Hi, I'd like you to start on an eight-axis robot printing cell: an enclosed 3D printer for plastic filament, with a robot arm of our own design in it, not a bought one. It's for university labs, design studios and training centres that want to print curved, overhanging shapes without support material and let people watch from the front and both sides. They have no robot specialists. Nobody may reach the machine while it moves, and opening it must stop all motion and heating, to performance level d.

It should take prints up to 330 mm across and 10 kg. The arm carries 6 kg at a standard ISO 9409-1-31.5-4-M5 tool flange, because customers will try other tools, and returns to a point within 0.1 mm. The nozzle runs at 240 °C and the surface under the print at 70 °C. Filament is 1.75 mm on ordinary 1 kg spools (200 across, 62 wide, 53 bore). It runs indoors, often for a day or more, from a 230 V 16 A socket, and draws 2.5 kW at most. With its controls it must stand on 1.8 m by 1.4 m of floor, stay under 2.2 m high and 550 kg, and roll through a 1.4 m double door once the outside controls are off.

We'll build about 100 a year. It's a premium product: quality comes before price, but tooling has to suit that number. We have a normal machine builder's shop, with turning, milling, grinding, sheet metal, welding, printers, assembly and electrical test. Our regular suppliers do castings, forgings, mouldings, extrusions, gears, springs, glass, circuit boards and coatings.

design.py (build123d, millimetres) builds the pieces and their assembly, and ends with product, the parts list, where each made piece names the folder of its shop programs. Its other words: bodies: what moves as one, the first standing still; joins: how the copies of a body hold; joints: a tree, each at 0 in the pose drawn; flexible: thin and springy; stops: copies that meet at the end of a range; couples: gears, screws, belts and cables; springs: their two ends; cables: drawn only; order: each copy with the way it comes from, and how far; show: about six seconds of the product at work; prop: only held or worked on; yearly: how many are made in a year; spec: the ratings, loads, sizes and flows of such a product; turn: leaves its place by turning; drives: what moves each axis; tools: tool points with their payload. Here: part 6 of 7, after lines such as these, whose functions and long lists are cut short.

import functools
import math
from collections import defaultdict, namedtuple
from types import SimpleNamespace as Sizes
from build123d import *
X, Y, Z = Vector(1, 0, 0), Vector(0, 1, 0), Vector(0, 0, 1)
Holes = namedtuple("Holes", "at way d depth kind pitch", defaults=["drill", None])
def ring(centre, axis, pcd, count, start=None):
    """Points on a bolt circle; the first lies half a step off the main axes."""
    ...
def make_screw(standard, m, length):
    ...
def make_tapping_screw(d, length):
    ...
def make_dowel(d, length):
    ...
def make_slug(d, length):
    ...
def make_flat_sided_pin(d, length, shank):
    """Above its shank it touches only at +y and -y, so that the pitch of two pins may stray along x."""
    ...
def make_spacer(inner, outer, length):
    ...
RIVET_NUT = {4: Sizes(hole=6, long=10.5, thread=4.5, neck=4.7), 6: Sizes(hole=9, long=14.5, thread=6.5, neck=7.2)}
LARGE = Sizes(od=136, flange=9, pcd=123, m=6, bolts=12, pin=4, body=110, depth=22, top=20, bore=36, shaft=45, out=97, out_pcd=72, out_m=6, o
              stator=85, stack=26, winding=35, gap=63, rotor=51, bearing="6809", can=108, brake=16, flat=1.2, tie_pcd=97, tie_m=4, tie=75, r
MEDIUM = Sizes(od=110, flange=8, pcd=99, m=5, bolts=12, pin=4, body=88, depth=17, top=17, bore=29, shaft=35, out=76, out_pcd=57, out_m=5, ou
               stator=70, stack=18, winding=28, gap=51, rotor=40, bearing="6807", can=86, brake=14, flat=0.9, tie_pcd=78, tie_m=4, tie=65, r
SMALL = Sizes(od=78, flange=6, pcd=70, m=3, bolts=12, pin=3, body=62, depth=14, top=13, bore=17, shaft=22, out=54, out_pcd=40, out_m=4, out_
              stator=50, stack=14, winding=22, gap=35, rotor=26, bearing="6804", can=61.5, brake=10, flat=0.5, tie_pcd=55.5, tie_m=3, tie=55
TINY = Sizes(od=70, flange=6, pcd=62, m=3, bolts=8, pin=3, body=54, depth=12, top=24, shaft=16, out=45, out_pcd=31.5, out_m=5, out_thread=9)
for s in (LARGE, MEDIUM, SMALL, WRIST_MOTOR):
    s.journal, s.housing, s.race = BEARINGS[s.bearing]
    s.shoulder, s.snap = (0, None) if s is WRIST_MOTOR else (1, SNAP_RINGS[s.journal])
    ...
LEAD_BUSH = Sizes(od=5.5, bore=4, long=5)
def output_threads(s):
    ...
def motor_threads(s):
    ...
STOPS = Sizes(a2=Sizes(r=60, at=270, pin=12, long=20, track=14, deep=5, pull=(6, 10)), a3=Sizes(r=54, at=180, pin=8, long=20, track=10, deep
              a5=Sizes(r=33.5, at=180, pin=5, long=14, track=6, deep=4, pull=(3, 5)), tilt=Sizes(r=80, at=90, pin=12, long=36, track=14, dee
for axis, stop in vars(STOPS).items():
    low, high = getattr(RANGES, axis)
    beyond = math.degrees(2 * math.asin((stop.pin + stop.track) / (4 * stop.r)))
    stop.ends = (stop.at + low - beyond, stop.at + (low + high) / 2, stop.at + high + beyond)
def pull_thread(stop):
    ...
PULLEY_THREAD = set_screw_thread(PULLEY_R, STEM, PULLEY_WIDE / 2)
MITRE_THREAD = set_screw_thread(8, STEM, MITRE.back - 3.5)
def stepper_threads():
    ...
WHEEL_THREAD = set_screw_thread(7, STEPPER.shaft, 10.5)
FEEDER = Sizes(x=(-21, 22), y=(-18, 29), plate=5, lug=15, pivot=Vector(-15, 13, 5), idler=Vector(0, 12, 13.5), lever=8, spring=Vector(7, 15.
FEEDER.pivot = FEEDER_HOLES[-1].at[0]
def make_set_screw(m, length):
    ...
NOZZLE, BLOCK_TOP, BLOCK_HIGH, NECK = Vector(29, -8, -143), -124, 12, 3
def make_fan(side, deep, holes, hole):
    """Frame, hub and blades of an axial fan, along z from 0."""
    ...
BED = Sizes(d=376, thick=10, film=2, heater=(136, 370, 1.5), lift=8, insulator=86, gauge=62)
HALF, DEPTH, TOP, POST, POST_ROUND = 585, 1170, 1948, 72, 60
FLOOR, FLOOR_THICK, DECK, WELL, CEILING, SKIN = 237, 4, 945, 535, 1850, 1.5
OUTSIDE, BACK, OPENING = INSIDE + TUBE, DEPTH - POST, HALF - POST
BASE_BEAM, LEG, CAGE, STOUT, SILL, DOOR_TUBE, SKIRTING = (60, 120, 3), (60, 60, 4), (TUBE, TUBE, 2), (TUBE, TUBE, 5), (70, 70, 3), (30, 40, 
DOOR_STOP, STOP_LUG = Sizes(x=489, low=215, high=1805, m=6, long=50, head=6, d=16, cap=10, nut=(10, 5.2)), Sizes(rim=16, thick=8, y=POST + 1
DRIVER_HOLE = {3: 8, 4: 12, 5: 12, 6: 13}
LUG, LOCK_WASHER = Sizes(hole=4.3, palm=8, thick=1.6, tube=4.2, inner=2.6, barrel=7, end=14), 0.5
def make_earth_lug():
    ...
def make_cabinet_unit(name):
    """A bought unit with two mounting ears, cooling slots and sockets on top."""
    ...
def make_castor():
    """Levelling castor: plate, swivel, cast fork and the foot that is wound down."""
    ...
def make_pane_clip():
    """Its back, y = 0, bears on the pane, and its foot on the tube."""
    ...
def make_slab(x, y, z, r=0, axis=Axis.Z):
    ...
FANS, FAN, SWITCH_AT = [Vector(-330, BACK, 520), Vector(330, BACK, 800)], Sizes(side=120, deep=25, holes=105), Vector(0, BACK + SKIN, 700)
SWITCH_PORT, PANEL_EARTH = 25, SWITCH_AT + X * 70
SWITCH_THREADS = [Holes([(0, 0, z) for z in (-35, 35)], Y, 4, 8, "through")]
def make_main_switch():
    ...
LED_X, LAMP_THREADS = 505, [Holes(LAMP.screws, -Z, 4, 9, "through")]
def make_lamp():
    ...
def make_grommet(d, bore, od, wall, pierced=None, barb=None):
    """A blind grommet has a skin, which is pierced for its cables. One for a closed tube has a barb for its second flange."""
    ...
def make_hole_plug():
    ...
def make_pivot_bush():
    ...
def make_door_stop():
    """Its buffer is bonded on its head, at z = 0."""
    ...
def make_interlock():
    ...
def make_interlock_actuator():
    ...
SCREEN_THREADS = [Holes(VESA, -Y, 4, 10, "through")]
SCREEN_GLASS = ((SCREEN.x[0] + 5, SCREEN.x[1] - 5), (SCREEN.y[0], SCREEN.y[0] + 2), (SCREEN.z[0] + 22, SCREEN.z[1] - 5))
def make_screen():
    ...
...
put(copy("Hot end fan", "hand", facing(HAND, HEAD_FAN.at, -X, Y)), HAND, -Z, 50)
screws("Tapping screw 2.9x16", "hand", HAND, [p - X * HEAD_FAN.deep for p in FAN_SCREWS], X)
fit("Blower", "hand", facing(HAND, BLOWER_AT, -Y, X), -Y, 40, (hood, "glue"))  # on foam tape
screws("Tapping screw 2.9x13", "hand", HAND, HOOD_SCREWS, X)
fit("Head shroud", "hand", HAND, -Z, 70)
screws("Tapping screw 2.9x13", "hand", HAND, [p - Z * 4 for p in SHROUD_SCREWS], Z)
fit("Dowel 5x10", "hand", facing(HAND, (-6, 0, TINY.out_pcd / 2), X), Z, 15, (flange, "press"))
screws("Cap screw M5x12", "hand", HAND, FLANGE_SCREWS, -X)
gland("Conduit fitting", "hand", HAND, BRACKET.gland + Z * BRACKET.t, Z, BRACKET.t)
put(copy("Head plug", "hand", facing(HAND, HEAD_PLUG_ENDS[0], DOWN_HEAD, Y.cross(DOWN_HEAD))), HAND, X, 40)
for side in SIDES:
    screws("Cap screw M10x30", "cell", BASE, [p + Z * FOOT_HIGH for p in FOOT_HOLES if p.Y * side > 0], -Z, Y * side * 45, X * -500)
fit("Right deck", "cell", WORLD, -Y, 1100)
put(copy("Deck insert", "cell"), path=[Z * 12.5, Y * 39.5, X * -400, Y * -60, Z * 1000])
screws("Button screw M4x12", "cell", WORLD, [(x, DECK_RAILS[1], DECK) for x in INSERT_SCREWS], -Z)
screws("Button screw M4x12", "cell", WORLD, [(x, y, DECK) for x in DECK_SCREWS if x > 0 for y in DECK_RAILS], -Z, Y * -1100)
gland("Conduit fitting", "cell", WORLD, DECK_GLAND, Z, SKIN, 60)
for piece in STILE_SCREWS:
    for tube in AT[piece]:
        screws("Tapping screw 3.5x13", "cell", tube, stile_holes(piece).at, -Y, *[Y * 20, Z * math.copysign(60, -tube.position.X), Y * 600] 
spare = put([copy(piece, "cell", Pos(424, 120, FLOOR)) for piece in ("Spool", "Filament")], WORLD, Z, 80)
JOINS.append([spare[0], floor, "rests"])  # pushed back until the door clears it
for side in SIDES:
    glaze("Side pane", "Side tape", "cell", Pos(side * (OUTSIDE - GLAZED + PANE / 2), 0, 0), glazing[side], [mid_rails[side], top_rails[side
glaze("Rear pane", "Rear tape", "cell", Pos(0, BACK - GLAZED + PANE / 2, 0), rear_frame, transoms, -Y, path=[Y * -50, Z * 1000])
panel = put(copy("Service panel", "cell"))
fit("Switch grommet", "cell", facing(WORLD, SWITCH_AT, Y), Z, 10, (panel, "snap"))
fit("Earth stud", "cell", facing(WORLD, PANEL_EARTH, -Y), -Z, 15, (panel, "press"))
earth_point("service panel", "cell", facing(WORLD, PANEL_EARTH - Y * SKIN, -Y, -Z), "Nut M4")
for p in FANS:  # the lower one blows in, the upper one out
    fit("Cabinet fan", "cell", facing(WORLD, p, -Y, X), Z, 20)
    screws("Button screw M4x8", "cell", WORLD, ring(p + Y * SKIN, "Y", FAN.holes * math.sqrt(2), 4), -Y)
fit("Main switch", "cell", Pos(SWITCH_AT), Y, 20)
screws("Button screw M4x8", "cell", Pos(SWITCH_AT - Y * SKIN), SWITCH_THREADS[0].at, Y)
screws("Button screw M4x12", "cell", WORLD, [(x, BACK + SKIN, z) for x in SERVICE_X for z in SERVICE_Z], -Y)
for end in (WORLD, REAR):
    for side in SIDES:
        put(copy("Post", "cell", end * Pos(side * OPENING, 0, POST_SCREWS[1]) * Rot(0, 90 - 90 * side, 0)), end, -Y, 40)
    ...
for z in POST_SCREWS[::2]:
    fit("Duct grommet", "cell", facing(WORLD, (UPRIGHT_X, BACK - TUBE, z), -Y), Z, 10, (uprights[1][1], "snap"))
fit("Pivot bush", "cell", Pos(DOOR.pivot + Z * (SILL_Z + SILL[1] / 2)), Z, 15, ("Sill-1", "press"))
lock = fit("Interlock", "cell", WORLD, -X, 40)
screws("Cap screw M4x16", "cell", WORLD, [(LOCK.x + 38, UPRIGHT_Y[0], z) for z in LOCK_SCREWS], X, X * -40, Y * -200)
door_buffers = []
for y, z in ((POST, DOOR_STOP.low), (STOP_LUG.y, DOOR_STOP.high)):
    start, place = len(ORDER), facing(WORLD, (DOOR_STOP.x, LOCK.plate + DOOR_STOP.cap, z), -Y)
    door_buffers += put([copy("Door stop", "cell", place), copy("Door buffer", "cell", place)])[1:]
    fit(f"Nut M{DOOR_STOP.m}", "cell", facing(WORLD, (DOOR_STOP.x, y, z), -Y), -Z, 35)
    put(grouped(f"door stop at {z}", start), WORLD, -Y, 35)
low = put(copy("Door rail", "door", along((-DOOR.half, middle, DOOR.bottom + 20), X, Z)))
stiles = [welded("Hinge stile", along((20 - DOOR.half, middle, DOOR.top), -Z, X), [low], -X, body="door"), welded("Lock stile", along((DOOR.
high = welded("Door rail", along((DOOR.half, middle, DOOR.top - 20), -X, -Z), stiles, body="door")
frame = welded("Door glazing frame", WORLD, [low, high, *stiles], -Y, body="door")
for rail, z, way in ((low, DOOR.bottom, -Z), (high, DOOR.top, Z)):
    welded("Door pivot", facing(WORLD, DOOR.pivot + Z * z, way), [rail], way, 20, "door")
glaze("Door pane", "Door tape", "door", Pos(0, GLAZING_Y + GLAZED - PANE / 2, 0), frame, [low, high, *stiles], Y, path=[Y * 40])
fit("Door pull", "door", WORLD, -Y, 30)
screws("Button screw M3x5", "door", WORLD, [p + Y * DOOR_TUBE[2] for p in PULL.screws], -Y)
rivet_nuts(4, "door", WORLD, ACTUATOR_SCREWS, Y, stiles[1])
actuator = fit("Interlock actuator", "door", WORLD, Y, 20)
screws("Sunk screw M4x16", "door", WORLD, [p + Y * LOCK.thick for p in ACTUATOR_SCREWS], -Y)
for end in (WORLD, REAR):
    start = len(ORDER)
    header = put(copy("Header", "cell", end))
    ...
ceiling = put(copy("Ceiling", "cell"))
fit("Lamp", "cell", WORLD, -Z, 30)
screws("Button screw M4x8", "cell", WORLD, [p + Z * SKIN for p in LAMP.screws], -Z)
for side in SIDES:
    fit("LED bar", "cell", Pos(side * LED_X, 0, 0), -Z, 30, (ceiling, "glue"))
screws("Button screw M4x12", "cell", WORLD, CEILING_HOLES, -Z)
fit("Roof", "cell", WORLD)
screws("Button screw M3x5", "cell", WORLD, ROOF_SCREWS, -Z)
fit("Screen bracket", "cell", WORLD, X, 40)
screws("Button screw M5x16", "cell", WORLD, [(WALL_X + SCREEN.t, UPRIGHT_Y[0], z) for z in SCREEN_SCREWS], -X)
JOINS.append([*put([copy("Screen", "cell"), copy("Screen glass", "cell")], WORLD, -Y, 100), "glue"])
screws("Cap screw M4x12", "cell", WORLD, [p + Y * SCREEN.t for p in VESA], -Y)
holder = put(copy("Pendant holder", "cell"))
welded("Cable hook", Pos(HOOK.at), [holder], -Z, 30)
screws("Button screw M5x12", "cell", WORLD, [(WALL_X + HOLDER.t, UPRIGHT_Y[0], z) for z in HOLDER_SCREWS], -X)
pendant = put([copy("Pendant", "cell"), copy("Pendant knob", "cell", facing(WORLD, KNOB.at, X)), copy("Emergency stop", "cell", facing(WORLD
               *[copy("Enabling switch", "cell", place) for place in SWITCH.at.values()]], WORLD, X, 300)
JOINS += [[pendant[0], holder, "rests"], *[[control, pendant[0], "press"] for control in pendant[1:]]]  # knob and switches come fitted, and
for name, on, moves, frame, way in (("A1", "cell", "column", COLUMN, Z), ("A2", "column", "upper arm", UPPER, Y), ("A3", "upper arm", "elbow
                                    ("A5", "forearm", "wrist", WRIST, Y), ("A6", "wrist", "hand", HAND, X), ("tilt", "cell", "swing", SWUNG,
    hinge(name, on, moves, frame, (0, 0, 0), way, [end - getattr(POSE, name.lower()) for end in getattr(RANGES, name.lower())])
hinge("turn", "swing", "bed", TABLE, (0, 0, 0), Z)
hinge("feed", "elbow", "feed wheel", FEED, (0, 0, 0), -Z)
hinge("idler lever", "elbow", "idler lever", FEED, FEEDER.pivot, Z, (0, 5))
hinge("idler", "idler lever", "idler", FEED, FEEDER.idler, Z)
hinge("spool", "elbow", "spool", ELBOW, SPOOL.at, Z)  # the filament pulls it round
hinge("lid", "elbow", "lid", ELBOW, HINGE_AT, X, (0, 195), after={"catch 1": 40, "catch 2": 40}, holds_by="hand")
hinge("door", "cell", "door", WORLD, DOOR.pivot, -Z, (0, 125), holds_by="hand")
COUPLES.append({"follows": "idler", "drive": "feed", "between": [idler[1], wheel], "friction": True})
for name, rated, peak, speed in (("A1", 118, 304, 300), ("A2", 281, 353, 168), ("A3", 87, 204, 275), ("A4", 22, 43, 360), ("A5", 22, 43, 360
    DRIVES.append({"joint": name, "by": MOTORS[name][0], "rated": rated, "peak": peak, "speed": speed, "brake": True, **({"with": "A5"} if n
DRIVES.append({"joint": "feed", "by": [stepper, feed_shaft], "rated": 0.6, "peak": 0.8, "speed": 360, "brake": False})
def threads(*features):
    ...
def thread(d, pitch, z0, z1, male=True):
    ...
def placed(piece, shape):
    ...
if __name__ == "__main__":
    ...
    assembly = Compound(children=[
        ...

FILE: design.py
        *placed("Pane clip", make_pane_clip()),  # Pane clip
        *placed("Pivot bush", make_pivot_bush()),  # Pivot bush
        *placed("Door stop", make_door_stop()),  # Door stop
        *placed("Door buffer", make_slug(DOOR_STOP.d, DOOR_STOP.cap)),  # Door buffer
        *placed("Hole plug", make_hole_plug()),  # Hole plug
        *placed("Grommet", make_grommet(40, 32, 48, SKIN, pierced=16)),  # Grommet
        *placed("Switch grommet", make_grommet(SWITCH_PORT, 19, 31, SKIN)),  # Switch grommet
        *placed("Duct grommet", make_grommet(DRIVER_HOLE[4], 8, 16, CAGE[2], barb=0.6)),  # Duct grommet
        *placed("Lead bush", make_spacer(LEAD_BUSH.bore, LEAD_BUSH.od, LEAD_BUSH.long)),  # Lead bush
        *placed("Castor", make_castor()),  # Castor
        *placed("Castor wheel", make_spacer(10.1, 63, 30)),  # Castor wheel
        *placed("Arm controller", make_cabinet_unit("Arm controller")),  # Arm controller
        *placed("Bed drive", make_cabinet_unit("Bed drive")),  # Bed drive
        *placed("Power supply", make_cabinet_unit("Power supply")),  # Power supply
        *placed("Heater controller", make_cabinet_unit("Heater controller")),  # Heater controller
        *placed("Safety relay", make_cabinet_unit("Safety relay")),  # Safety relay
        *placed("Cabinet fan", make_fan(FAN.side, FAN.deep, FAN.holes, 4)),  # Cabinet fan
        *placed("Main switch", make_main_switch()),  # Main switch
        *placed("Lamp", make_lamp()),  # Lamp
        *placed("LED bar", make_slab((-14, 14), (POST + 60, BACK - 90), (CEILING - 12, CEILING), 3, Axis.Y)),  # LED bar
        *placed("Interlock", make_interlock()),  # Interlock
        *placed("Interlock actuator", make_interlock_actuator()),  # Interlock actuator
        *placed("Screen", make_screen()),  # Screen
        *placed("Screen glass", make_slab(*SCREEN_GLASS, 5, Axis.Y)),  # Screen glass
        *placed("Pendant", make_pendant()),  # Pendant
        *placed("Pendant knob", make_dowel(KNOB.d, KNOB.long)),  # Pendant knob
        *placed("Emergency stop", make_dowel(KNOB.stop_d, KNOB.stop_high)),  # Emergency stop
        *placed("Enabling switch", make_enabling_switch()),  # Enabling switch
        *placed("Dowel 2x6", make_dowel(2, 6)),  # Dowel 2x6
        *placed("Dowel 3x8", make_dowel(3, 8)),  # Dowel 3x8
        *placed("Dowel 3x12", make_dowel(3, 12)),  # Dowel 3x12
        *placed("Dowel 4x10", make_dowel(4, 10)),  # Dowel 4x10
        *placed("Dowel 4x20", make_dowel(4, 20)),  # Dowel 4x20
        *placed("Dowel 5x10", make_dowel(5, 10)),  # Dowel 5x10
        *placed("Dowel 6x16", make_dowel(6, 16)),  # Dowel 6x16
        *placed("Flat-sided pin", make_flat_sided_pin(6, 16, 9)),  # Flat-sided pin
        *placed("Set screw M3x4", make_set_screw(3, 4)),  # Set screw M3x4
        *placed("Set screw M3x8", make_set_screw(3, 8)),  # Set screw M3x8
        *placed("Set screw M6x5", make_set_screw(6, 5)),  # Set screw M6x5
        *placed("Tapping screw 2.9x13", make_tapping_screw(2.9, 13)),  # Tapping screw 2.9x13
        *placed("Tapping screw 2.9x16", make_tapping_screw(2.9, 16)),  # Tapping screw 2.9x16
        *placed("Tapping screw 3.5x13", make_tapping_screw(3.5, 13)),  # Tapping screw 3.5x13
        *placed("Earth lug", make_earth_lug()),  # Earth lug
        *placed("Lock washer", make_spacer(4.3, 8, LOCK_WASHER)),  # Lock washer
        *placed("Button screw M3x5", make_screw("ISO7380", 3, 5)),  # Button screw M3x5
        *placed("Button screw M3x6", make_screw("ISO7380", 3, 6)),  # Button screw M3x6
        *placed("Button screw M3x10", make_screw("ISO7380", 3, 10)),  # Button screw M3x10
        *placed("Button screw M4x6", make_screw("ISO7380", 4, 6)),  # Button screw M4x6
        *placed("Button screw M4x8", make_screw("ISO7380", 4, 8)),  # Button screw M4x8
        *placed("Button screw M4x10", make_screw("ISO7380", 4, 10)),  # Button screw M4x10
        *placed("Button screw M4x12", make_screw("ISO7380", 4, 12)),  # Button screw M4x12
        *placed("Button screw M5x8", make_screw("ISO7380", 5, 8)),  # Button screw M5x8
        *placed("Button screw M5x12", make_screw("ISO7380", 5, 12)),  # Button screw M5x12
        *placed("Button screw M5x16", make_screw("ISO7380", 5, 16)),  # Button screw M5x16
        *placed("Cap screw M3x8", make_screw("ISO4762", 3, 8)),  # Cap screw M3x8
        *placed("Cap screw M3x10", make_screw("ISO4762", 3, 10)),  # Cap screw M3x10
        *placed("Cap screw M3x12", make_screw("ISO4762", 3, 12)),  # Cap screw M3x12
        *placed("Cap screw M3x16", make_screw("ISO4762", 3, 16)),  # Cap screw M3x16
        *placed("Cap screw M3x55", make_screw("ISO4762", 3, 55)),  # Cap screw M3x55
        *placed("Cap screw M4x8", make_screw("ISO4762", 4, 8)),  # Cap screw M4x8
        *placed("Cap screw M4x12", make_screw("ISO4762", 4, 12)),  # Cap screw M4x12
        *placed("Cap screw M4x16", make_screw("ISO4762", 4, 16)),  # Cap screw M4x16
        *placed("Cap screw M4x65", make_screw("ISO4762", 4, 65)),  # Cap screw M4x65
        *placed("Cap screw M4x70", make_screw("ISO4762", 4, 70)),  # Cap screw M4x70
        *placed("Cap screw M4x75", make_screw("ISO4762", 4, 75)),  # Cap screw M4x75
        *placed("Cap screw M4x80", make_screw("ISO4762", 4, 80)),  # Cap screw M4x80
        *placed("Cap screw M5x12", make_screw("ISO4762", 5, 12)),  # Cap screw M5x12
        *placed("Cap screw M5x16", make_screw("ISO4762", 5, 16)),  # Cap screw M5x16
        *placed("Cap screw M5x20", make_screw("ISO4762", 5, 20)),  # Cap screw M5x20
        *placed("Cap screw M5x30", make_screw("ISO4762", 5, 30)),  # Cap screw M5x30
        *placed("Cap screw M5x35", make_screw("ISO4762", 5, 35)),  # Cap screw M5x35
        *placed("Cap screw M6x20", make_screw("ISO4762", 6, 20)),  # Cap screw M6x20
        *placed("Cap screw M6x30", make_screw("ISO4762", 6, 30)),  # Cap screw M6x30
        *placed("Cap screw M6x55", make_screw("ISO4762", 6, 55)),  # Cap screw M6x55
        *placed("Cap screw M8x12", make_screw("ISO4762", 8, 12)),  # Cap screw M8x12
        *placed("Cap screw M8x25", make_screw("ISO4762", 8, 25)),  # Cap screw M8x25
        *placed("Cap screw M10x30", make_screw("ISO4762", 10, 30)),  # Cap screw M10x30
        *placed("Sunk screw M2x6", make_screw("ISO10642", 2, 6)),  # Sunk screw M2x6
        *placed("Sunk screw M3x10", make_screw("ISO10642", 3, 10)),  # Sunk screw M3x10
        *placed("Sunk screw M4x16", make_screw("ISO10642", 4, 16)),  # Sunk screw M4x16
        *placed("Sunk screw M5x25", make_screw("ISO10642", 5, 25)),  # Sunk screw M5x25
    ])

product = {
    "name": "Eight-axis robot printing cell",
    "yearly": 100,
    "pieces": {
        "Base": {"folder": "base", "material": "aluminium A356", "finish": "black paint"},
        "Column": {"folder": "column", "material": "aluminium A356", "finish": "white paint"},
        "Upper arm": {"folder": "upper_arm", "material": "aluminium A356", "finish": "white paint"},
        "Elbow": {"folder": "elbow", "material": "aluminium A356", "finish": "white paint"},
        "Forearm": {"folder": "forearm", "material": "aluminium A356", "finish": "white paint"},
        "Wrist": {"folder": "wrist", "material": "aluminium A356", "finish": "white paint"},
        "Cheek cover": {"folder": "cheek_cover", "material": "ABS", "finish": "white plastic"},
        "Tine cover": {"folder": "tine_cover", "material": "ABS", "finish": "white plastic"},
        "Elbow cover": {"folder": "elbow_cover", "material": "ABS", "finish": "white plastic"},
        "A5 belt cover": {"folder": "a5_belt_cover", "material": "ABS", "finish": "white plastic"},
        "A6 belt cover": {"folder": "a6_belt_cover", "material": "ABS", "finish": "white plastic"},
        "Head cover": {"folder": "head_cover", "material": "ABS", "finish": "white plastic"},
        "Head shroud": {"folder": "head_shroud", "material": "ASA", "finish": "black plastic"},
        "A2 hub": {"folder": "a2_hub", "material": "aluminium 7075-T6", "finish": "aluminium"},
        "A2 trunnion": {"folder": "a2_trunnion", "material": "aluminium 7075-T6", "finish": "aluminium"},
        "A3 hub": {"folder": "a3_hub", "material": "aluminium 7075-T6", "finish": "aluminium"},
        "A3 trunnion": {"folder": "a3_trunnion", "material": "aluminium 7075-T6", "finish": "aluminium"},
        "A5 hub": {"folder": "a5_hub", "material": "aluminium 7075-T6", "finish": "aluminium"},
        "Gear carrier": {"folder": "gear_carrier", "material": "aluminium 7075-T6", "finish": "aluminium"},
        "A5 shaft": {"folder": "a5_shaft", "material": "steel C45", "finish": "steel"},
        "Cross shaft": {"folder": "cross_shaft", "material": "steel C45", "finish": "steel"},
        "Wrist motor shaft": {"folder": "wrist_motor_shaft", "material": "steel C45", "finish": "steel"},
        "Motor plate": {"folder": "motor_plate", "material": "aluminium 6061-T6", "finish": "aluminium"},
        "A2 motor guard": {"folder": "a2_motor_guard", "material": "aluminium 5052-H32", "finish": "aluminium"},
        "A3 motor guard": {"folder": "a3_motor_guard", "material": "aluminium 5052-H32", "finish": "aluminium"},
        "End ring": {"folder": "end_ring", "material": "aluminium 6061-T6", "finish": "black anodised aluminium"},
        "Plug plate": {"folder": "plug_plate", "material": "aluminium 5052-H32", "finish": "aluminium"},
        "Resolver board": {"folder": "resolver_board", "material": "FR4", "finish": "green"},
        "Large reducer housing": {"bought": "strain wave reducer with crossed roller bearing, flat hollow unit 32, 80 to 1, 118 N m", "material": "alloy steel", "finish": "grey steel", "grams": 2000, "threads": threads(motor_threads(LARGE))},
        "Large reducer output": {"bought": "strain wave reducer with crossed roller bearing, flat hollow unit 32, 80 to 1, 118 N m", "material": "bearing steel", "finish": "bright steel", "grams": 780, "threads": threads(output_threads(LARGE))},
        "Large reducer input": {"bought": "strain wave reducer with crossed roller bearing, flat hollow unit 32, 80 to 1, 118 N m", "material": "alloy steel", "finish": "bright steel", "grams": 200},
        "Shoulder reducer housing": {"bought": "strain wave reducer with crossed roller bearing, flat hollow high-torque unit 32, 160 to 1, 178 N m at 2000 rpm, 281 N m at most on average", "material": "alloy steel", "finish": "grey steel", "grams": 2000, "threads": threads(motor_threads(LARGE))},
        "Shoulder reducer output": {"bought": "strain wave reducer with crossed roller bearing, flat hollow high-torque unit 32, 160 to 1, 178 N m at 2000 rpm, 281 N m at most on average", "material": "bearing steel", "finish": "bright steel", "grams": 780, "threads": threads(output_threads(LARGE))},
        "Shoulder reducer input": {"bought": "strain wave reducer with crossed roller bearing, flat hollow high-torque unit 32, 160 to 1, 178 N m at 2000 rpm, 281 N m at most on average", "material": "alloy steel", "finish": "bright steel", "grams": 200},
        "Medium reducer housing": {"bought": "strain wave reducer with crossed roller bearing, flat hollow high-torque unit 25, 100 to 1, 87 N m", "material": "alloy steel", "finish": "grey steel", "grams": 970, "threads": threads(motor_threads(MEDIUM))},
        "Medium reducer output": {"bought": "strain wave reducer with crossed roller bearing, flat hollow high-torque unit 25, 100 to 1, 87 N m", "material": "bearing steel", "finish": "bright steel", "grams": 370, "threads": threads(output_threads(MEDIUM))},
        "Medium reducer input": {"bought": "strain wave reducer with crossed roller bearing, flat hollow high-torque unit 25, 100 to 1, 87 N m", "material": "alloy steel", "finish": "bright steel", "grams": 100},
        "Elbow reducer housing": {"bought": "strain wave reducer with crossed roller bearing, flat hollow high-torque unit 25, 120 to 1, 87 N m", "material": "alloy steel", "finish": "grey steel", "grams": 970, "threads": threads(motor_threads(MEDIUM))},
        "Elbow reducer output": {"bought": "strain wave reducer with crossed roller bearing, flat hollow high-torque unit 25, 120 to 1, 87 N m", "material": "bearing steel", "finish": "bright steel", "grams": 370, "threads": threads(output_threads(MEDIUM))},
        "Elbow reducer input": {"bought": "strain wave reducer with crossed roller bearing, flat hollow high-torque unit 25, 120 to 1, 87 N m", "material": "alloy steel", "finish": "bright steel", "grams": 100},
        "Small reducer housing": {"bought": "strain wave reducer with crossed roller bearing, flat hollow unit 17, 80 to 1, 22 N m", "material": "alloy steel", "finish": "grey steel", "grams": 430, "threads": threads(motor_threads(SMALL))},
        "Small reducer output": {"bought": "strain wave reducer with crossed roller bearing, flat hollow unit 17, 80 to 1, 22 N m", "material": "bearing steel", "finish": "bright steel", "grams": 150, "threads": threads(output_threads(SMALL))},
        "Small reducer input": {"bought": "strain wave reducer with crossed roller bearing, flat hollow unit 17, 80 to 1, 22 N m", "material": "alloy steel", "finish": "bright steel", "grams": 45},
        "Bend reducer housing": {"bought": "strain wave reducer with crossed roller bearing, flat unit 17, 80 to 1, 22 N m", "material": "alloy steel", "finish": "grey steel", "grams": 420},
        "Bend reducer output": {"bought": "strain wave reducer with crossed roller bearing, flat unit 17, 80 to 1, 22 N m", "material": "bearing steel", "finish": "bright steel", "grams": 150, "threads": threads(output_threads(SMALL))},
        "Bend reducer input": {"bought": "strain wave reducer with crossed roller bearing, flat unit 17, 80 to 1, 22 N m", "material": "alloy steel", "finish": "bright steel", "grams": 45},
        "Flange reducer housing": {"bought": "strain wave reducer with crossed roller bearing, flange unit 14, 80 to 1, 7.8 N m", "material": "alloy steel", "finish": "grey steel", "grams": 290},
        "Flange reducer output": {"bought": "strain wave reducer with crossed roller bearing, flange unit 14, 80 to 1, 7.8 N m", "material": "bearing steel", "finish": "bright steel", "grams": 210, "threads": threads(output_threads(TINY))},
        "Flange reducer input": {"bought": "strain wave reducer with crossed roller bearing, flange unit 14, 80 to 1, 7.8 N m", "material": "alloy steel", "finish": "bright steel", "grams": 50},
        "Large motor can": {"folder": "large_motor_can", "material": "aluminium 6061-T6", "finish": "black anodised aluminium"},
        "Large rotor shaft": {"folder": "large_rotor_shaft", "material": "steel C45", "finish": "steel"},
        "Large cable sleeve": {"folder": "large_cable_sleeve", "material": "ABS", "finish": "white plastic"},
        "Large stator": {"bought": "frameless servo motor 85 x 26, 2.7 N m, 850 W, 320 V, with thermistor", "material": "copper and silicon steel", "finish": "copper", "grams": 520},
        "Large rotor": {"bought": "frameless servo motor 85 x 26, 2.7 N m, 850 W, 320 V, with thermistor", "material": "steel with neodymium magnets", "finish": "nickel", "grams": 190},
        "Large brake": {"bought": "slim hollow spring-applied brake 4 N m, 24 V 10 W", "material": "steel", "finish": "zinc steel", "grams": 700},
        "Large brake disc": {"bought": "slim hollow spring-applied brake 4 N m, 24 V 10 W", "material": "steel with linings", "finish": "black", "grams": 60},
        "Large resolver": {"bought": "hollow-shaft resolver, large frame, 3 V 12 mA 10 kHz, ratio 0.5", "material": "aluminium and copper", "finish": "aluminium", "grams": 110},
        "Large resolver rotor": {"bought": "hollow-shaft resolver, large frame, 3 V 12 mA 10 kHz, ratio 0.5", "material": "silicon steel", "finish": "steel", "grams": 35},
        "Medium motor can": {"folder": "medium_motor_can", "material": "aluminium 6061-T6", "finish": "black anodised aluminium"},
        "Medium rotor shaft": {"folder": "medium_rotor_shaft", "material": "steel C45", "finish": "steel"},
        "Medium cable sleeve": {"folder": "medium_cable_sleeve", "material": "ABS", "finish": "white plastic"},
        "Medium stator": {"bought": "frameless servo motor 70 x 18, 1.25 N m, 400 W, 320 V, with thermistor", "material": "copper and silicon steel", "finish": "copper", "grams": 270},
        "Medium rotor": {"bought": "frameless servo motor 70 x 18, 1.25 N m, 400 W, 320 V, with thermistor", "material": "steel with neodymium magnets", "finish": "nickel", "grams": 95},
        "Medium brake": {"bought": "slim hollow spring-applied brake 2 N m, 24 V 10 W", "material": "steel", "finish": "zinc steel", "grams": 390},
        "Medium brake disc": {"bought": "slim hollow spring-applied brake 2 N m, 24 V 10 W", "material": "steel with linings", "finish": "black", "grams": 35},
        "Medium resolver": {"bought": "hollow-shaft resolver, medium frame, 3 V 12 mA 10 kHz, ratio 0.5", "material": "aluminium and copper", "finish": "aluminium", "grams": 70},
        "Medium resolver rotor": {"bought": "hollow-shaft resolver, medium frame, 3 V 12 mA 10 kHz, ratio 0.5", "material": "silicon steel", "finish": "steel", "grams": 27},
        "Small motor can": {"folder": "small_motor_can", "material": "aluminium 6061-T6", "finish": "black anodised aluminium"},
        "Wrist motor can": {"folder": "wrist_motor_can", "material": "aluminium 6061-T6", "finish": "black anodised aluminium"},
        "Small rotor shaft": {"folder": "small_rotor_shaft", "material": "steel C45", "finish": "steel"},
        "Small cable sleeve": {"folder": "small_cable_sleeve", "material": "ABS", "finish": "white plastic"},
        "Small stator": {"bought": "frameless servo motor 50 x 14, 0.42 N m, 130 W, 320 V, with thermistor", "material": "copper and silicon steel", "finish": "copper", "grams": 112},
        "Small rotor": {"bought": "frameless servo motor 50 x 14, 0.42 N m, 130 W, 320 V, with thermistor", "material": "steel with neodymium magnets", "finish": "nickel", "grams": 40},
        "Small brake": {"bought": "slim hollow spring-applied brake 0.5 N m, 24 V 10 W", "material": "steel", "finish": "zinc steel", "grams": 150},
        "Small brake disc": {"bought": "slim hollow spring-applied brake 0.5 N m, 24 V 10 W", "material": "steel with linings", "finish": "black", "grams": 15},
        "Small resolver": {"bought": "hollow-shaft resolver, small frame, 3 V 12 mA 10 kHz, ratio 0.5", "material": "aluminium and copper", "finish": "aluminium", "grams": 45},
        "Small resolver rotor": {"bought": "hollow-shaft resolver, small frame, 3 V 12 mA 10 kHz, ratio 0.5", "material": "silicon steel", "finish": "steel", "grams": 17},
        "Bearing 623 inner": {"bought": "BEARING 623"},
        "Bearing 623 outer": {"bought": "BEARING 623"},
        "Bearing 688 inner": {"bought": "BEARING 688"},
        "Bearing 688 outer": {"bought": "BEARING 688"},
        "Bearing 6803 inner": {"bought": "BEARING 6803"},
        "Bearing 6803 outer": {"bought": "BEARING 6803"},
        "Bearing 6804 inner": {"bought": "BEARING 6804"},
        "Bearing 6804 outer": {"bought": "BEARING 6804"},
        "Bearing 6807 inner": {"bought": "sealed ball bearing 6807-2RS", "material": "bearing steel", "finish": "steel"},
        "Bearing 6807 outer": {"bought": "sealed ball bearing 6807-2RS", "material": "bearing steel", "finish": "steel"},
        "Bearing 6808 inner": {"bought": "sealed ball bearing 6808-2RS", "material": "bearing steel", "finish": "steel"},
        "Bearing 6808 outer": {"bought": "sealed ball bearing 6808-2RS", "material": "bearing steel", "finish": "steel"},
        "Bearing 6809 inner": {"bought": "sealed ball bearing 6809-2RS", "material": "bearing steel", "finish": "steel"},
        "Bearing 6809 outer": {"bought": "sealed ball bearing 6809-2RS", "material": "bearing steel", "finish": "steel"},
        "Bearing 6811 inner": {"bought": "sealed ball bearing 6811-2RS", "material": "bearing steel", "finish": "steel"},
        "Bearing 6811 outer": {"bought": "sealed ball bearing 6811-2RS", "material": "bearing steel", "finish": "steel"},
        "Bearing 6901 inner": {"bought": "BEARING 6901"},
        "Bearing 6901 outer": {"bought": "BEARING 6901"},
        "Snap ring 20": {"bought": "shaft circlip without lugs, snap ring SW 20 x 1.2, groove 19.2 x 1.3", "material": "spring steel", "finish": "blackened spring steel", "flexible": True},
        "Snap ring 35": {"bought": "shaft circlip without lugs, snap ring SW 35 x 1.5, groove 33.9 x 1.6", "material": "spring steel", "finish": "blackened spring steel", "flexible": True},
        "Snap ring 45": {"bought": "shaft circlip without lugs, snap ring SW 45 x 1.5, groove 43.8 x 1.6", "material": "spring steel", "finish": "blackened spring steel", "flexible": True},
        "Shaft circlip": {"bought": "shaft circlip DIN 471 12 x 1, groove 11.5 x 1.1", "material": "spring steel", "finish": "blackened spring steel", "flexible": True},
        "Bore circlip": {"bought": "bore circlip DIN 472 24 x 1.2, groove 25.2 x 1.3", "material": "spring steel", "finish": "blackened spring steel", "flexible": True},
        "Shaft seal 16": {"bought": "radial shaft seal 16 x 22 x 4, FKM, springless, for grease", "material": "rubber", "finish": "black rubber"},
        "Shaft seal 22": {"bought": "radial shaft seal 22 x 28 x 4, FKM, springless, for grease", "material": "rubber", "finish": "black rubber"},
        "Shaft seal 35": {"bought": "radial shaft seal 35 x 42 x 4, FKM, springless, for grease", "material": "rubber", "finish": "black rubber"},
        "Shaft seal 45": {"bought": "radial shaft seal 45 x 52 x 4, FKM, springless, for grease", "material": "rubber", "finish": "black rubber"},
        "Pulley": {"bought": "hubless timing pulley HTD 3M, 30 teeth, 6 mm belt, bore 8 with keyway", "material": "aluminium", "finish": "aluminium", "grams": 13, "threads": threads(PULLEY_THREAD)},
        "A5 belt": {"bought": "timing belt HTD 3M, 6 wide, endless, 336 long", "material": "rubber", "finish": "black rubber", "grams": 5, "flexible": True},
        "A6 belt": {"bought": "timing belt HTD 3M, 6 wide, endless, 306 long", "material": "rubber", "finish": "black rubber", "grams": 5, "flexible": True},
        "Mitre gear": {"bought": "hardened mitre bevel gear, module 1.25, 20 teeth, bore 8 with keyway", "material": "alloy steel", "finish": "steel", "grams": 21, "threads": threads(MITRE_THREAD)},
        "Gear spacer": {"bought": "steel spacer ring 8.1 x 10 x 2", "material": "steel", "finish": "steel"},
        "Key 2x2": {"bought": "parallel key DIN 6885 A 2 x 2 x 6", "material": "steel C45", "finish": "steel"},
        "Key 4x4": {"bought": "parallel key DIN 6885 A 4 x 4 x 12", "material": "steel C45", "finish": "steel"},
        "Guard spacer": {"bought": "steel spacer 4.5 x 7 x 5", "material": "zinc steel", "finish": "zinc steel"},
        "Stop pin 5x14": {"bought": "hardened pull dowel DIN 7979 D 5 x 14, tapped M3", "material": "bearing steel", "finish": "bright steel", "threads": threads(pull_thread(STOPS.a5))},
        "Stop pin 8x20": {"bought": "hardened pull dowel DIN 7979 D 8 x 20, tapped M5", "material": "bearing steel", "finish": "bright steel", "threads": threads(pull_thread(STOPS.a3))},
        "Stop pin 10x24": {"bought": "hardened pin ISO 8734 10 x 24", "material": "bearing steel", "finish": "bright steel"},
        "Stop pin 12x20": {"bought": "hardened pull dowel DIN 7979 D 12 x 20, tapped M6", "material": "bearing steel", "finish": "bright steel", "threads": threads(pull_thread(STOPS.a2))},
        "Stop pin 12x36": {"bought": "hardened pin ISO 8734 12 x 36", "material": "bearing steel", "finish": "bright steel"},
        "Buffer 6": {"bought": "polyurethane buffer 6 x 4, 90 Shore A", "material": "TPU", "finish": "black rubber"},
        "Buffer 10": {"bought": "polyurethane buffer 10 x 5, 90 Shore A", "material": "TPU", "finish": "black rubber"},
        "Buffer 14": {"bought": "polyurethane buffer 14 x 5, 90 Shore A", "material": "TPU", "finish": "black rubber"},
        "Buffer sleeve": {"bought": "polyurethane buffer sleeve 10 x 17 x 12, 90 Shore A", "material": "TPU", "finish": "black rubber"},
        "Column plug": {"bought": "rubber blanking plug 88", "material": "rubber", "finish": "white rubber", "grams": 20},
        "Forearm plug": {"bought": "rubber blanking plug 50", "material": "rubber", "finish": "white rubber", "grams": 6},
        "Base connector": {"bought": "keyed circular signal connector M23 with plug, 12 contacts, 150 V 8 A", "material": "brass", "finish": "nickel", "grams": 120, "threads": [thread(20, 1.5, 0, -10)]},
        "Power connector": {"bought": "keyed industrial connector size 10B with hood, 42 contacts and earth, 400 V 10 A", "material": "aluminium", "finish": "grey paint", "grams": 420},
        "Motor plug": {"bought": "keyed 8-pole plug with its socket, 600 V 10 A", "material": "PA6", "finish": "black plastic", "grams": 7},
        "Resolver plug": {"bought": "keyed 8-pole signal plug with its socket, 50 V 1 A", "material": "PA6", "finish": "black plastic", "grams": 2},
        "Wrist plug": {"bought": "keyed 10-pole push-pull plug, 12 across, with its cable socket, 400 V 2.5 A", "material": "brass", "finish": "nickel", "grams": 33},
        "Signal plug": {"bought": "keyed 10-pole signal plug, 7 x 4.5, with its cable socket, 50 V 1 A", "material": "PA6", "finish": "black plastic", "grams": 1},
        "Head plug": {"bought": "keyed 8-pole latching plug with its socket, 250 V 5 A", "material": "PA6", "finish": "black plastic", "grams": 4},
        "Tool socket": {"bought": "M12 signal socket with dust cap, 24 V 2 A", "material": "brass", "finish": "blackened steel", "grams": 18, "threads": [thread(12, 1, 0, -8)]},
        "Lock nut": {"bought": "lock nut M20 x 1.5", "material": "brass", "finish": "nickel", "grams": 6, "threads": [thread(20, 1.5, 0, 4, False)]},
        "Conduit fitting": {"bought": "straight conduit fitting M20, 26 mm", "material": "PA6", "finish": "black plastic", "grams": 14, "threads": [thread(20, 1.5, 0, -10)]},
        "Conduit elbow": {"bought": "45 degree conduit fitting M20, 26 mm", "material": "PA6", "finish": "black plastic", "grams": 22, "threads": [thread(20, 1.5, 0, -10)]},
        "Conduit clamp": {"bought": "conduit holder 26 mm", "material": "PA6", "finish": "white plastic", "grams": 6},
        "Standoff M3x6": {"bought": "STANDOFF M3x6", "finish": "stainless steel"},
        "Standoff M3x20": {"bought": "STANDOFF M3x20", "finish": "stainless steel"},
        "Clinch nut": {"bought": "CLINCH M3", "finish": "stainless steel"},
        "Rivet nut M4": {"bought": "blind rivet nut M4, reduced head, sheet 0.5-3, steel", "material": "zinc steel", "finish": "zinc steel", "grams": 1.1, "threads": [thread(4, 0.7, RIVET_NUT[4].thread - RIVET_NUT[4].long, -RIVET_NUT[4].long, False)]},
        "Rivet nut M6": {"bought": "blind rivet nut M6, reduced head, sheet 0.5-3, steel", "material": "zinc steel", "finish": "zinc steel", "grams": 3.4, "threads": [thread(6, 1, RIVET_NUT[6].thread - RIVET_NUT[6].long, -RIVET_NUT[6].long, False)]},
        "Earth stud": {"bought": "STUD M4x10"},
        "Nut M4": {"bought": "ISO4032 M4"},
        "Nut M6": {"bought": "ISO4032 M6"},
        "Cable gland": {"bought": "GLAND M16", "finish": "light grey plastic"},

        "Gland nut": {"bought": "lock nut M16 x 1.5, nylon", "material": "PA6", "finish": "light grey plastic", "grams": 1.3, "threads": [thread(16, 1.5, 0, 5, False)]},
        "Cable tie": {"bought": "cable tie 3.6 x 140, nylon, on a self-adhesive mount 19 x 19", "material": "PA6", "finish": "white plastic", "grams": 1.5},
        "Loom tie": {"bought": "cable tie 3.6 x 140, nylon, on a self-adhesive mount 19 x 19", "material": "PA6", "finish": "white plastic", "grams": 1.5},
        "Plug tie": {"bought": "cable tie 2.5 x 100, nylon, on a self-adhesive mount 12.5 x 12.5", "material": "PA6", "finish": "white plastic", "grams": 0.7},
        "A2 guard tie": {"bought": "cable tie 3.6 x 140, nylon, heat-stabilised", "material": "PA6", "finish": "black plastic", "grams": 0.7, "flexible": True},
        "A3 guard tie": {"bought": "cable tie 3.6 x 140, nylon, heat-stabilised", "material": "PA6", "finish": "black plastic", "grams": 0.7, "flexible": True},
        "Slip ring": {"bought": "capsule slip ring 22, two ways of 15 A and two of 2 A", "material": "PC", "finish": "black plastic", "grams": 25},
        "Slip ring rotor": {"bought": "capsule slip ring 22, two ways of 15 A and two of 2 A", "material": "PC", "finish": "black plastic", "grams": 6},
        "Slip ring coupling": {"bought": "rubber washer 7.5 x 25.5 x 5", "material": "rubber", "finish": "black rubber", "grams": 3},
        "Box spacer": {"bought": "aluminium spacer 5.5 x 16 x 25", "material": "aluminium", "finish": "aluminium"},
        "Feeder box": {"folder": "feeder_box", "material": "stainless steel 304", "finish": "stainless steel"},
        "Feeder lid": {"folder": "feeder_lid", "material": "stainless steel 304", "finish": "stainless steel"},
        "Hinge leaf": {"bought": "piano hinge 24 x 1, 200 long", "material": "stainless steel 304", "finish": "stainless steel"},
        "Lid leaf": {"bought": "piano hinge 24 x 1, 200 long", "material": "stainless steel 304", "finish": "stainless steel"},
        "Catch base": {"bought": "spring toggle catch 40", "material": "stainless steel 304", "finish": "stainless steel"},
        "Catch lever": {"bought": "spring toggle catch 40", "material": "stainless steel 304", "finish": "stainless steel"},
        "Catch keeper": {"bought": "keeper for toggle catch 40", "material": "stainless steel 304", "finish": "stainless steel"},
        "Spool": {"bought": "spool of PLA filament 1.75, 1 kg", "material": "PS", "finish": "dark grey plastic", "grams": 220, "prop": True},
        "Filament": {"bought": "spool of PLA filament 1.75, 1 kg", "material": "PLA", "finish": "#e8732a plastic", "grams": 1000, "prop": True},
        "Spool axle": {"folder": "spool_axle", "material": "acetal (POM)", "finish": "white plastic"},
        "Axle cap": {"folder": "axle_cap", "material": "aluminium 5052-H32", "finish": "aluminium"},
        "Stepper": {"bought": "stepper motor NEMA 17 with 5 to 1 planetary gearbox, 24 V 1.4 A, 0.6 N m", "material": "steel", "finish": "black paint", "grams": 310, "threads": threads(*stepper_threads())},
        "Stepper shaft": {"bought": "stepper motor NEMA 17 with 5 to 1 planetary gearbox, 24 V 1.4 A, 0.6 N m", "material": "steel", "finish": "steel", "grams": 8},
        "Feed wheel": {"bought": "hobbed filament drive wheel 14, bore 6, hardened", "material": "alloy steel", "finish": "steel", "grams": 13, "threads": threads(WHEEL_THREAD)},
        "Feeder body": {"folder": "feeder_body", "material": "aluminium 6061-T6", "finish": "aluminium"},
        "Idler lever": {"folder": "idler_lever", "material": "aluminium 6061-T6", "finish": "aluminium"},
        "Idler spring": {"folder": "idler_spring", "material": "spring steel", "finish": "steel"},
        "Shoulder screw": {"bought": "shoulder screw 4 x 8.2, M3", "material": "alloy steel", "finish": "steel", "threads": [thread(3, 0.5, 0, -4.5)]},
        "Shim": {"bought": "shim ring 3 x 5 x 0.5", "material": "steel", "finish": "steel"},
        "Push-in fitting": {"bought": "pass-through push-in fitting M6 for 4 mm PTFE liner", "material": "brass", "finish": "nickel", "grams": 5, "threads": [thread(6, 1, 0, -4)]},
        "Extruder board": {"folder": "extruder_board", "material": "FR4", "finish": "green"},
        "Head bracket": {"folder": "head_bracket", "material": "aluminium 5052-H32", "finish": "aluminium"},
        "Centring bush": {"folder": "centring_bush", "material": "aluminium 6061-T6", "finish": "aluminium"},
        "Heat sink": {"folder": "heat_sink", "material": "aluminium 6061-T6", "finish": "aluminium"},
        "Heater block": {"folder": "heater_block", "material": "aluminium 6061-T6", "finish": "aluminium"},
        "Heat break": {"bought": "heat break M6 for 1.75 filament", "material": "stainless steel 304", "finish": "stainless steel", "grams": 4, "threads": [thread(6, 1, 0, -6), thread(6, 1, NECK, NECK + 14)]},
        "Nozzle": {"bought": "printer nozzle M6, 0.4 mm", "material": "brass", "finish": "brass", "grams": 3, "threads": [thread(6, 1, 0, 6)]},
        "Cartridge heater": {"bought": "cartridge heater 6 x 20, 24 V 50 W", "material": "stainless steel 304", "finish": "stainless steel", "grams": 5},
        "Thermistor": {"bought": "thermistor cartridge 3 x 15, 100 kilohm", "material": "copper", "finish": "copper", "grams": 1},
        "Thermal fuse": {"bought": "thermal fuse 4 x 15 in an insulated can, 280 C, 250 V 10 A", "material": "copper", "finish": "tin", "grams": 1},
        "Hot end fan": {"bought": "axial fan 30 x 10, 24 V 1.5 W", "material": "PBT-GF30", "finish": "black plastic", "grams": 8},
        "Blower": {"bought": "radial fan 30 x 10, 24 V 2 W", "material": "PBT-GF30", "finish": "black plastic", "grams": 9},
        "Goblet": {"bought": "the print in progress, a PLA goblet", "material": "PLA", "finish": "#d92b1c plastic", "grams": 12, "prop": True},
        "Swing arm": {"folder": "swing_arm", "material": "aluminium 6061-T6", "finish": "white paint"},
        "Swing beam": {"folder": "swing_beam", "material": "aluminium 6061-T6", "finish": "white paint"},
        "Swing cover": {"folder": "swing_cover", "material": "aluminium 5052-H32", "finish": "white paint"},
        "Swing front": {"folder": "swing_front", "material": "aluminium 5052-H32", "finish": "white paint"},
        "Bed": {"folder": "bed", "material": "aluminium 6061-T6", "finish": "aluminium"},
        "Bed insulator": {"folder": "bed_insulator", "material": "phenolic laminate", "finish": "brown plastic"},
        "Print surface": {"folder": "print_surface", "material": "phenolic laminate", "finish": "#4a4a4c plastic"},
        "Bed heater": {"bought": "silicone heating mat, ring 136 x 370, 24 V 240 W, with thermistor, thermostat and thermal fuse", "material": "silicone", "finish": "orange rubber", "grams": 180},
        "Side beam": {"folder": "side_beam", "material": "mild steel S235", "finish": "white paint"},
        "Cross beam": {"folder": "cross_beam", "material": "mild steel S235", "finish": "white paint"},
        "End beam": {"folder": "end_beam", "material": "mild steel S235", "finish": "white paint"},
        "Pedestal leg": {"folder": "pedestal_leg", "material": "mild steel S235", "finish": "white paint"},
        "Tilt leg": {"folder": "tilt_leg", "material": "mild steel S235", "finish": "white paint"},
        "Upright": {"folder": "upright", "material": "mild steel S235", "finish": "white paint"},
        "Right upright": {"folder": "right_upright", "material": "mild steel S235", "finish": "white paint"},
        "Side rail": {"folder": "side_rail", "material": "mild steel S235", "finish": "white paint"},
        "Roof rail": {"folder": "roof_rail", "material": "mild steel S235", "finish": "white paint"},
        "Side stile": {"folder": "side_stile", "material": "mild steel S235", "finish": "white paint"},
        "Floor rail": {"folder": "floor_rail", "material": "mild steel S235", "finish": "white paint"},
        "Top rail": {"folder": "top_rail", "material": "mild steel S235", "finish": "white paint"},
        "Deck rail": {"folder": "deck_rail", "material": "mild steel S235", "finish": "white paint"},
        "Rear rail": {"folder": "rear_rail", "material": "mild steel S235", "finish": "white paint"},
        "Rear stile": {"folder": "rear_stile", "material": "mild steel S235", "finish": "white paint"},
        "Rear transom": {"folder": "rear_transom", "material": "mild steel S235", "finish": "white paint"},
        "Sill": {"folder": "sill", "material": "mild steel S235", "finish": "white paint"},
        "Door rail": {"folder": "door_rail", "material": "mild steel S235", "finish": "#33373e paint"},
        "Hinge stile": {"folder": "hinge_stile", "material": "mild steel S235", "finish": "#33373e paint"},
        "Lock stile": {"folder": "lock_stile", "material": "mild steel S235", "finish": "#33373e paint"},
        "Floor plate": {"folder": "floor_plate", "material": "mild steel S235", "finish": "white paint"},
        "Pedestal plate": {"folder": "pedestal_plate", "material": "mild steel S235", "finish": "white paint"},
        "Tilt plate": {"folder": "tilt_plate", "material": "mild steel S235", "finish": "white paint"},
        "Leg pad": {"folder": "leg_pad", "material": "mild steel S235", "finish": "white paint"},
        "Shim washer": {"bought": "laminated shim 9 x 50 x 1, peeled to suit", "material": "stainless steel 304", "finish": "stainless steel"},
        "Castor plate": {"folder": "castor_plate", "material": "mild steel S235", "finish": "white paint"},
        "Stop lug": {"folder": "stop_lug", "material": "mild steel S235", "finish": "white paint"},
        "Left wall": {"folder": "left_wall", "material": "steel DC01", "finish": "white paint"},
        "Right wall": {"folder": "right_wall", "material": "steel DC01", "finish": "white paint"},
        "Rear wall": {"folder": "rear_wall", "material": "steel DC01", "finish": "white paint"},
        "Ceiling": {"folder": "ceiling", "material": "steel DC01", "finish": "white paint"},
        "Service panel": {"folder": "service_panel", "material": "steel DC01", "finish": "white paint"},
        "Roof": {"folder": "roof", "material": "steel DC01", "finish": "white paint"},
        "Left cabinet front": {"folder": "left_cabinet_front", "material": "steel DC01", "finish": "white paint"},
        "Right cabinet front": {"folder": "right_cabinet_front", "material": "steel DC01", "finish": "white paint"},
        "Left deck": {"folder": "left_deck", "material": "steel DC01", "finish": "white paint"},
        "Right deck": {"folder": "right_deck", "material": "steel DC01", "finish": "white paint"},
        "Deck insert": {"folder": "deck_insert", "material": "steel DC01", "finish": "white paint"},
        "Side glazing frame": {"folder": "side_glazing_frame", "material": "steel DC01", "finish": "black paint"},
        "Door glazing frame": {"folder": "door_glazing_frame", "material": "steel DC01", "finish": "black paint"},
        "Rear glazing frame": {"folder": "rear_glazing_frame", "material": "steel DC01", "finish": "black paint"},
        "Post": {"folder": "post", "material": "aluminium 6063-T6", "finish": "white paint"},
        "Header": {"folder": "header", "material": "aluminium 6063-T6", "finish": "#33373e paint"},
        "Light strip": {"folder": "light_strip", "material": "acrylic", "finish": "#1226a8 plastic"},
        "Door pivot": {"folder": "door_pivot", "material": "mild steel S235", "finish": "steel"},
        "Door pull": {"folder": "door_pull", "material": "aluminium 5052-H32", "finish": "white paint"},
        "Screen bracket": {"folder": "screen_bracket", "material": "mild steel S235", "finish": "white paint"},
        "Pendant holder": {"folder": "pendant_holder", "material": "mild steel S235", "finish": "#66727c paint"},
        "Cable hook": {"folder": "cable_hook", "material": "mild steel S235", "finish": "#66727c paint"},
        "Door pane": {"bought": "toughened glass 934 x 1594 x 5", "material": "glass", "finish": "clear"},
        "Side pane": {"bought": "toughened glass 5, cut to the side window", "material": "glass", "finish": "clear"},
        "Rear pane": {"bought": "toughened glass 876 x 711 x 5", "material": "glass", "finish": "clear"},
        "Door tape": {"bought": "self-adhesive glazing tape 10 x 1.5", "material": "foam", "finish": "black rubber"},
        "Side tape": {"bought": "self-adhesive glazing tape 10 x 1.5", "material": "foam", "finish": "black rubber"},
        "Rear tape": {"bought": "self-adhesive glazing tape 10 x 1.5", "material": "foam", "finish": "black rubber"},
        "Setting block": {"bought": "setting block 80 x 5 x 2", "material": "rubber EPDM", "finish": "black rubber"},
        "Pane clip": {"bought": "glass retaining clip 20 x 18.5 x 11", "material": "PA6", "finish": "black plastic", "grams": 3},
        "Pivot bush": {"bought": "flanged composite bush 8 x 10 x 7.5, flange 15", "material": "steel lined with bronze and PTFE", "finish": "tin"},
        "Door stop": {"bought": "stop screw M6 x 50 with polyurethane buffer 16 x 10, 90 Shore A", "material": "zinc steel", "finish": "zinc steel", "threads": [thread(DOOR_STOP.m, 1, -DOOR_STOP.head, -DOOR_STOP.head - DOOR_STOP.long)]},
        "Door buffer": {"bought": "stop screw M6 x 50 with polyurethane buffer 16 x 10, 90 Shore A", "material": "TPU", "finish": "black rubber"},
        "Hole plug": {"bought": "hole plug 13 mm, domed head 16.5, panel 0.8 to 3.2", "material": "PA6", "finish": "white plastic"},
        "Grommet": {"bought": "rubber grommet, blind, for a 40 mm hole, 40 x 32, 1.5 mm panel", "material": "rubber", "finish": "dark grey rubber", "flexible": True},
        "Switch grommet": {"bought": "rubber grommet for a 25 mm hole, 25 x 19, 1.5 mm panel", "material": "rubber", "finish": "dark grey rubber", "flexible": True},
        "Duct grommet": {"bought": "rubber grommet, push-in, for a 12 mm hole, 12 x 8, 2 mm panel", "material": "rubber", "finish": "dark grey rubber", "flexible": True},
        "Lead bush": {"bought": "silicone sleeve 4 x 5.5 x 5", "material": "silicone", "finish": "black rubber"},
        "Castor": {"bought": "levelling castor 63 x 30, top plate 90 x 90, 500 kg", "material": "aluminium", "finish": "ivory paint", "grams": 1000},
        "Castor wheel": {"bought": "levelling castor 63 x 30, top plate 90 x 90, 500 kg", "material": "PA6", "finish": "black plastic", "grams": 100},
        "Arm controller": {"bought": "six-axis robot controller with servo drives, safe torque off and safe position limits, 230 V 2 kVA", "material": "steel", "finish": "dark grey paint", "grams": 9800},
        "Bed drive": {"bought": "two-axis servo drive with safe torque off, 230 V 1.2 kW", "material": "steel", "finish": "light grey plastic", "grams": 2200},
        "Power supply": {"bought": "enclosed power supply 24 V 600 W with eight fused outputs", "material": "steel", "finish": "aluminium", "grams": 1300},
        "Heater controller": {"bought": "temperature controller with bus, thermistor input and a 24 V 15 A output", "material": "steel", "finish": "light grey plastic", "grams": 180},
        "Safety relay": {"bought": "two-channel safety relay with contactors, 24 V 20 A", "material": "steel", "finish": "yellow plastic", "grams": 450},
        "Cabinet fan": {"bought": "filter fan 120 x 25, 24 V 4 W", "material": "PBT-GF30", "finish": "black plastic", "grams": 180, "threads": threads(Holes(ring((0, 0, 0), "Z", FAN.holes * math.sqrt(2), 4), Z, 4, FAN.deep))},
        "Main switch": {"bought": "enclosed two-pole main switch with fuse and cord gland, 230 V 16 A", "material": "PC", "finish": "light grey plastic", "grams": 250, "threads": threads(*SWITCH_THREADS)},
        "Lamp": {"bought": "LED panel 524 x 780, 24 V 40 W", "material": "acrylic", "finish": "white plastic", "grams": 2400, "threads": threads(*LAMP_THREADS)},
        "LED bar": {"bought": "LED bar 876 long, 24 V 10 W", "material": "aluminium", "finish": "white plastic", "grams": 220},
        "Interlock": {"bought": "two-channel guard lock with holding magnet, 24 V, PL d", "material": "PA6-GF30", "finish": "dark grey plastic", "grams": 300},
        "Interlock actuator": {"bought": "coded armature plate for guard lock", "material": "steel", "finish": "zinc steel"},
        "Screen": {"bought": "touch panel PC 16 inch, 24 V 40 W", "material": "aluminium", "finish": "white paint", "grams": 3400, "threads": threads(*SCREEN_THREADS)},
        "Screen glass": {"bought": "touch panel PC 16 inch, 24 V 40 W", "material": "glass", "finish": "black plastic", "grams": 450},
        "Pendant": {"bought": "teach pendant with emergency stop, mode key and enabling switches, 24 V", "material": "PC-ABS", "finish": "#2c2d30 plastic", "grams": 1050},
        "Pendant knob": {"bought": "teach pendant with emergency stop, mode key and enabling switches, 24 V", "material": "ABS", "finish": "#e8732a plastic", "grams": 12},
        "Emergency stop": {"bought": "teach pendant with emergency stop, mode key and enabling switches, 24 V", "material": "ABS", "finish": "red plastic", "grams": 15},
        "Enabling switch": {"bought": "teach pendant with emergency stop, mode key and enabling switches, 24 V", "material": "ABS", "finish": "light grey plastic", "grams": 10},
        "Dowel 2x6": {"bought": "ISO2338 2x6"},
        "Dowel 3x8": {"bought": "ISO2338 3x8"},
        "Dowel 3x12": {"bought": "ISO2338 3x12"},
        "Dowel 4x10": {"bought": "ISO2338 4x10"},
        "Dowel 4x20": {"bought": "ISO2338 4x20"},
        "Dowel 5x10": {"bought": "ISO2338 5x10"},
        "Dowel 6x16": {"bought": "ISO2338 6x16"},
        "Flat-sided pin": {"bought": "flat-sided locating pin 6 x 16, hardened", "material": "alloy steel", "finish": "steel"},
        "Set screw M3x4": {"bought": "ISO4026 M3x4"},
        "Set screw M3x8": {"bought": "ISO4026 M3x8"},
        "Set screw M6x5": {"bought": "ISO4026 M6x5"},
        "Tapping screw 2.9x13": {"bought": "TAPPING 2.9x13"},
        "Tapping screw 2.9x16": {"bought": "TAPPING 2.9x16"},
        "Tapping screw 3.5x13": {"bought": "TAPPING 3.5x13"},
        "Earth lug": {"bought": "bare ring terminal 2.5 mm2, M4", "material": "copper", "finish": "tin"},
        "Lock washer": {"bought": "serrated lock washer DIN 6798 A 4.3", "material": "spring steel", "finish": "zinc steel"},
        "Button screw M3x5": {"bought": "ISO7380 M3x5", "finish": "stainless steel"},
        "Button screw M3x6": {"bought": "ISO7380 M3x6", "finish": "stainless steel"},
        "Button screw M3x10": {"bought": "ISO7380 M3x10", "finish": "stainless steel"},
        "Button screw M4x6": {"bought": "ISO7380 M4x6", "finish": "stainless steel"},
        "Button screw M4x8": {"bought": "ISO7380 M4x8", "finish": "stainless steel"},
        "Button screw M4x10": {"bought": "ISO7380 M4x10", "finish": "stainless steel"},
        "Button screw M4x12": {"bought": "ISO7380 M4x12", "finish": "stainless steel"},
        "Button screw M5x8": {"bought": "ISO7380 M5x8", "finish": "stainless steel"},
        "Button screw M5x12": {"bought": "ISO7380 M5x12", "finish": "stainless steel"},
        "Button screw M5x16": {"bought": "ISO7380 M5x16", "finish": "stainless steel"},
        "Cap screw M3x8": {"bought": "ISO4762 M3x8"},
        "Cap screw M3x10": {"bought": "ISO4762 M3x10"},
        "Cap screw M3x12": {"bought": "ISO4762 M3x12"},
        "Cap screw M3x16": {"bought": "ISO4762 M3x16"},
        "Cap screw M3x55": {"bought": "ISO4762 M3x55"},
        "Cap screw M4x8": {"bought": "ISO4762 M4x8"},
        "Cap screw M4x12": {"bought": "ISO4762 M4x12"},
        "Cap screw M4x16": {"bought": "ISO4762 M4x16"},
        "Cap screw M4x65": {"bought": "ISO4762 M4x65"},
        "Cap screw M4x70": {"bought": "ISO4762 M4x70"},
        "Cap screw M4x75": {"bought": "ISO4762 M4x75"},
        "Cap screw M4x80": {"bought": "ISO4762 M4x80"},
        "Cap screw M5x12": {"bought": "ISO4762 M5x12"},
        "Cap screw M5x16": {"bought": "ISO4762 M5x16"},
        "Cap screw M5x20": {"bought": "ISO4762 M5x20"},
        "Cap screw M5x30": {"bought": "ISO4762 M5x30"},
        "Cap screw M5x35": {"bought": "ISO4762 M5x35"},
        "Cap screw M6x20": {"bought": "ISO4762 M6x20"},
        "Cap screw M6x30": {"bought": "ISO4762 M6x30"},
        "Cap screw M6x55": {"bought": "ISO4762 M6x55"},
        "Cap screw M8x12": {"bought": "ISO4762 M8x12"},
        "Cap screw M8x25": {"bought": "ISO4762 M8x25"},
        "Cap screw M10x30": {"bought": "ISO4762 M10x30"},
        "Sunk screw M2x6": {"bought": "ISO10642 M2x6", "finish": "stainless steel"},
        "Sunk screw M3x10": {"bought": "ISO10642 M3x10", "finish": "stainless steel"},
        "Sunk screw M4x16": {"bought": "ISO10642 M4x16", "finish": "stainless steel"},
        "Sunk screw M5x25": {"bought": "ISO10642 M5x25", "finish": "stainless steel"},
    },

    "bodies": BODIES,
    "joins": JOINS,
    "joints": JOINTS,
    "couples": COUPLES,
    "drives": DRIVES,
    "stops": [*[{"joint": "door", "at": 0, "between": pair} for pair in ([actuator, lock], *[[stiles[1], buffer] for buffer in door_buffers])],
              {"joint": "idler lever", "at": 0, "between": [idler[1], wheel]}, *ENDS],
    "springs": [{"copy": spring, "from": ["idler lever", spot(FEED, FEEDER.spring)], "to": ["elbow", spot(FEED, FEEDER.spring + Y * (FEEDER.spring_long - 0.5))]}],
    "tools": [{"on": flange, "at": spot(HAND), "payload_kg": 6}, {"on": surface, "at": spot(TABLE, Z * (BED.thick + BED.film)), "payload_kg": 10}],
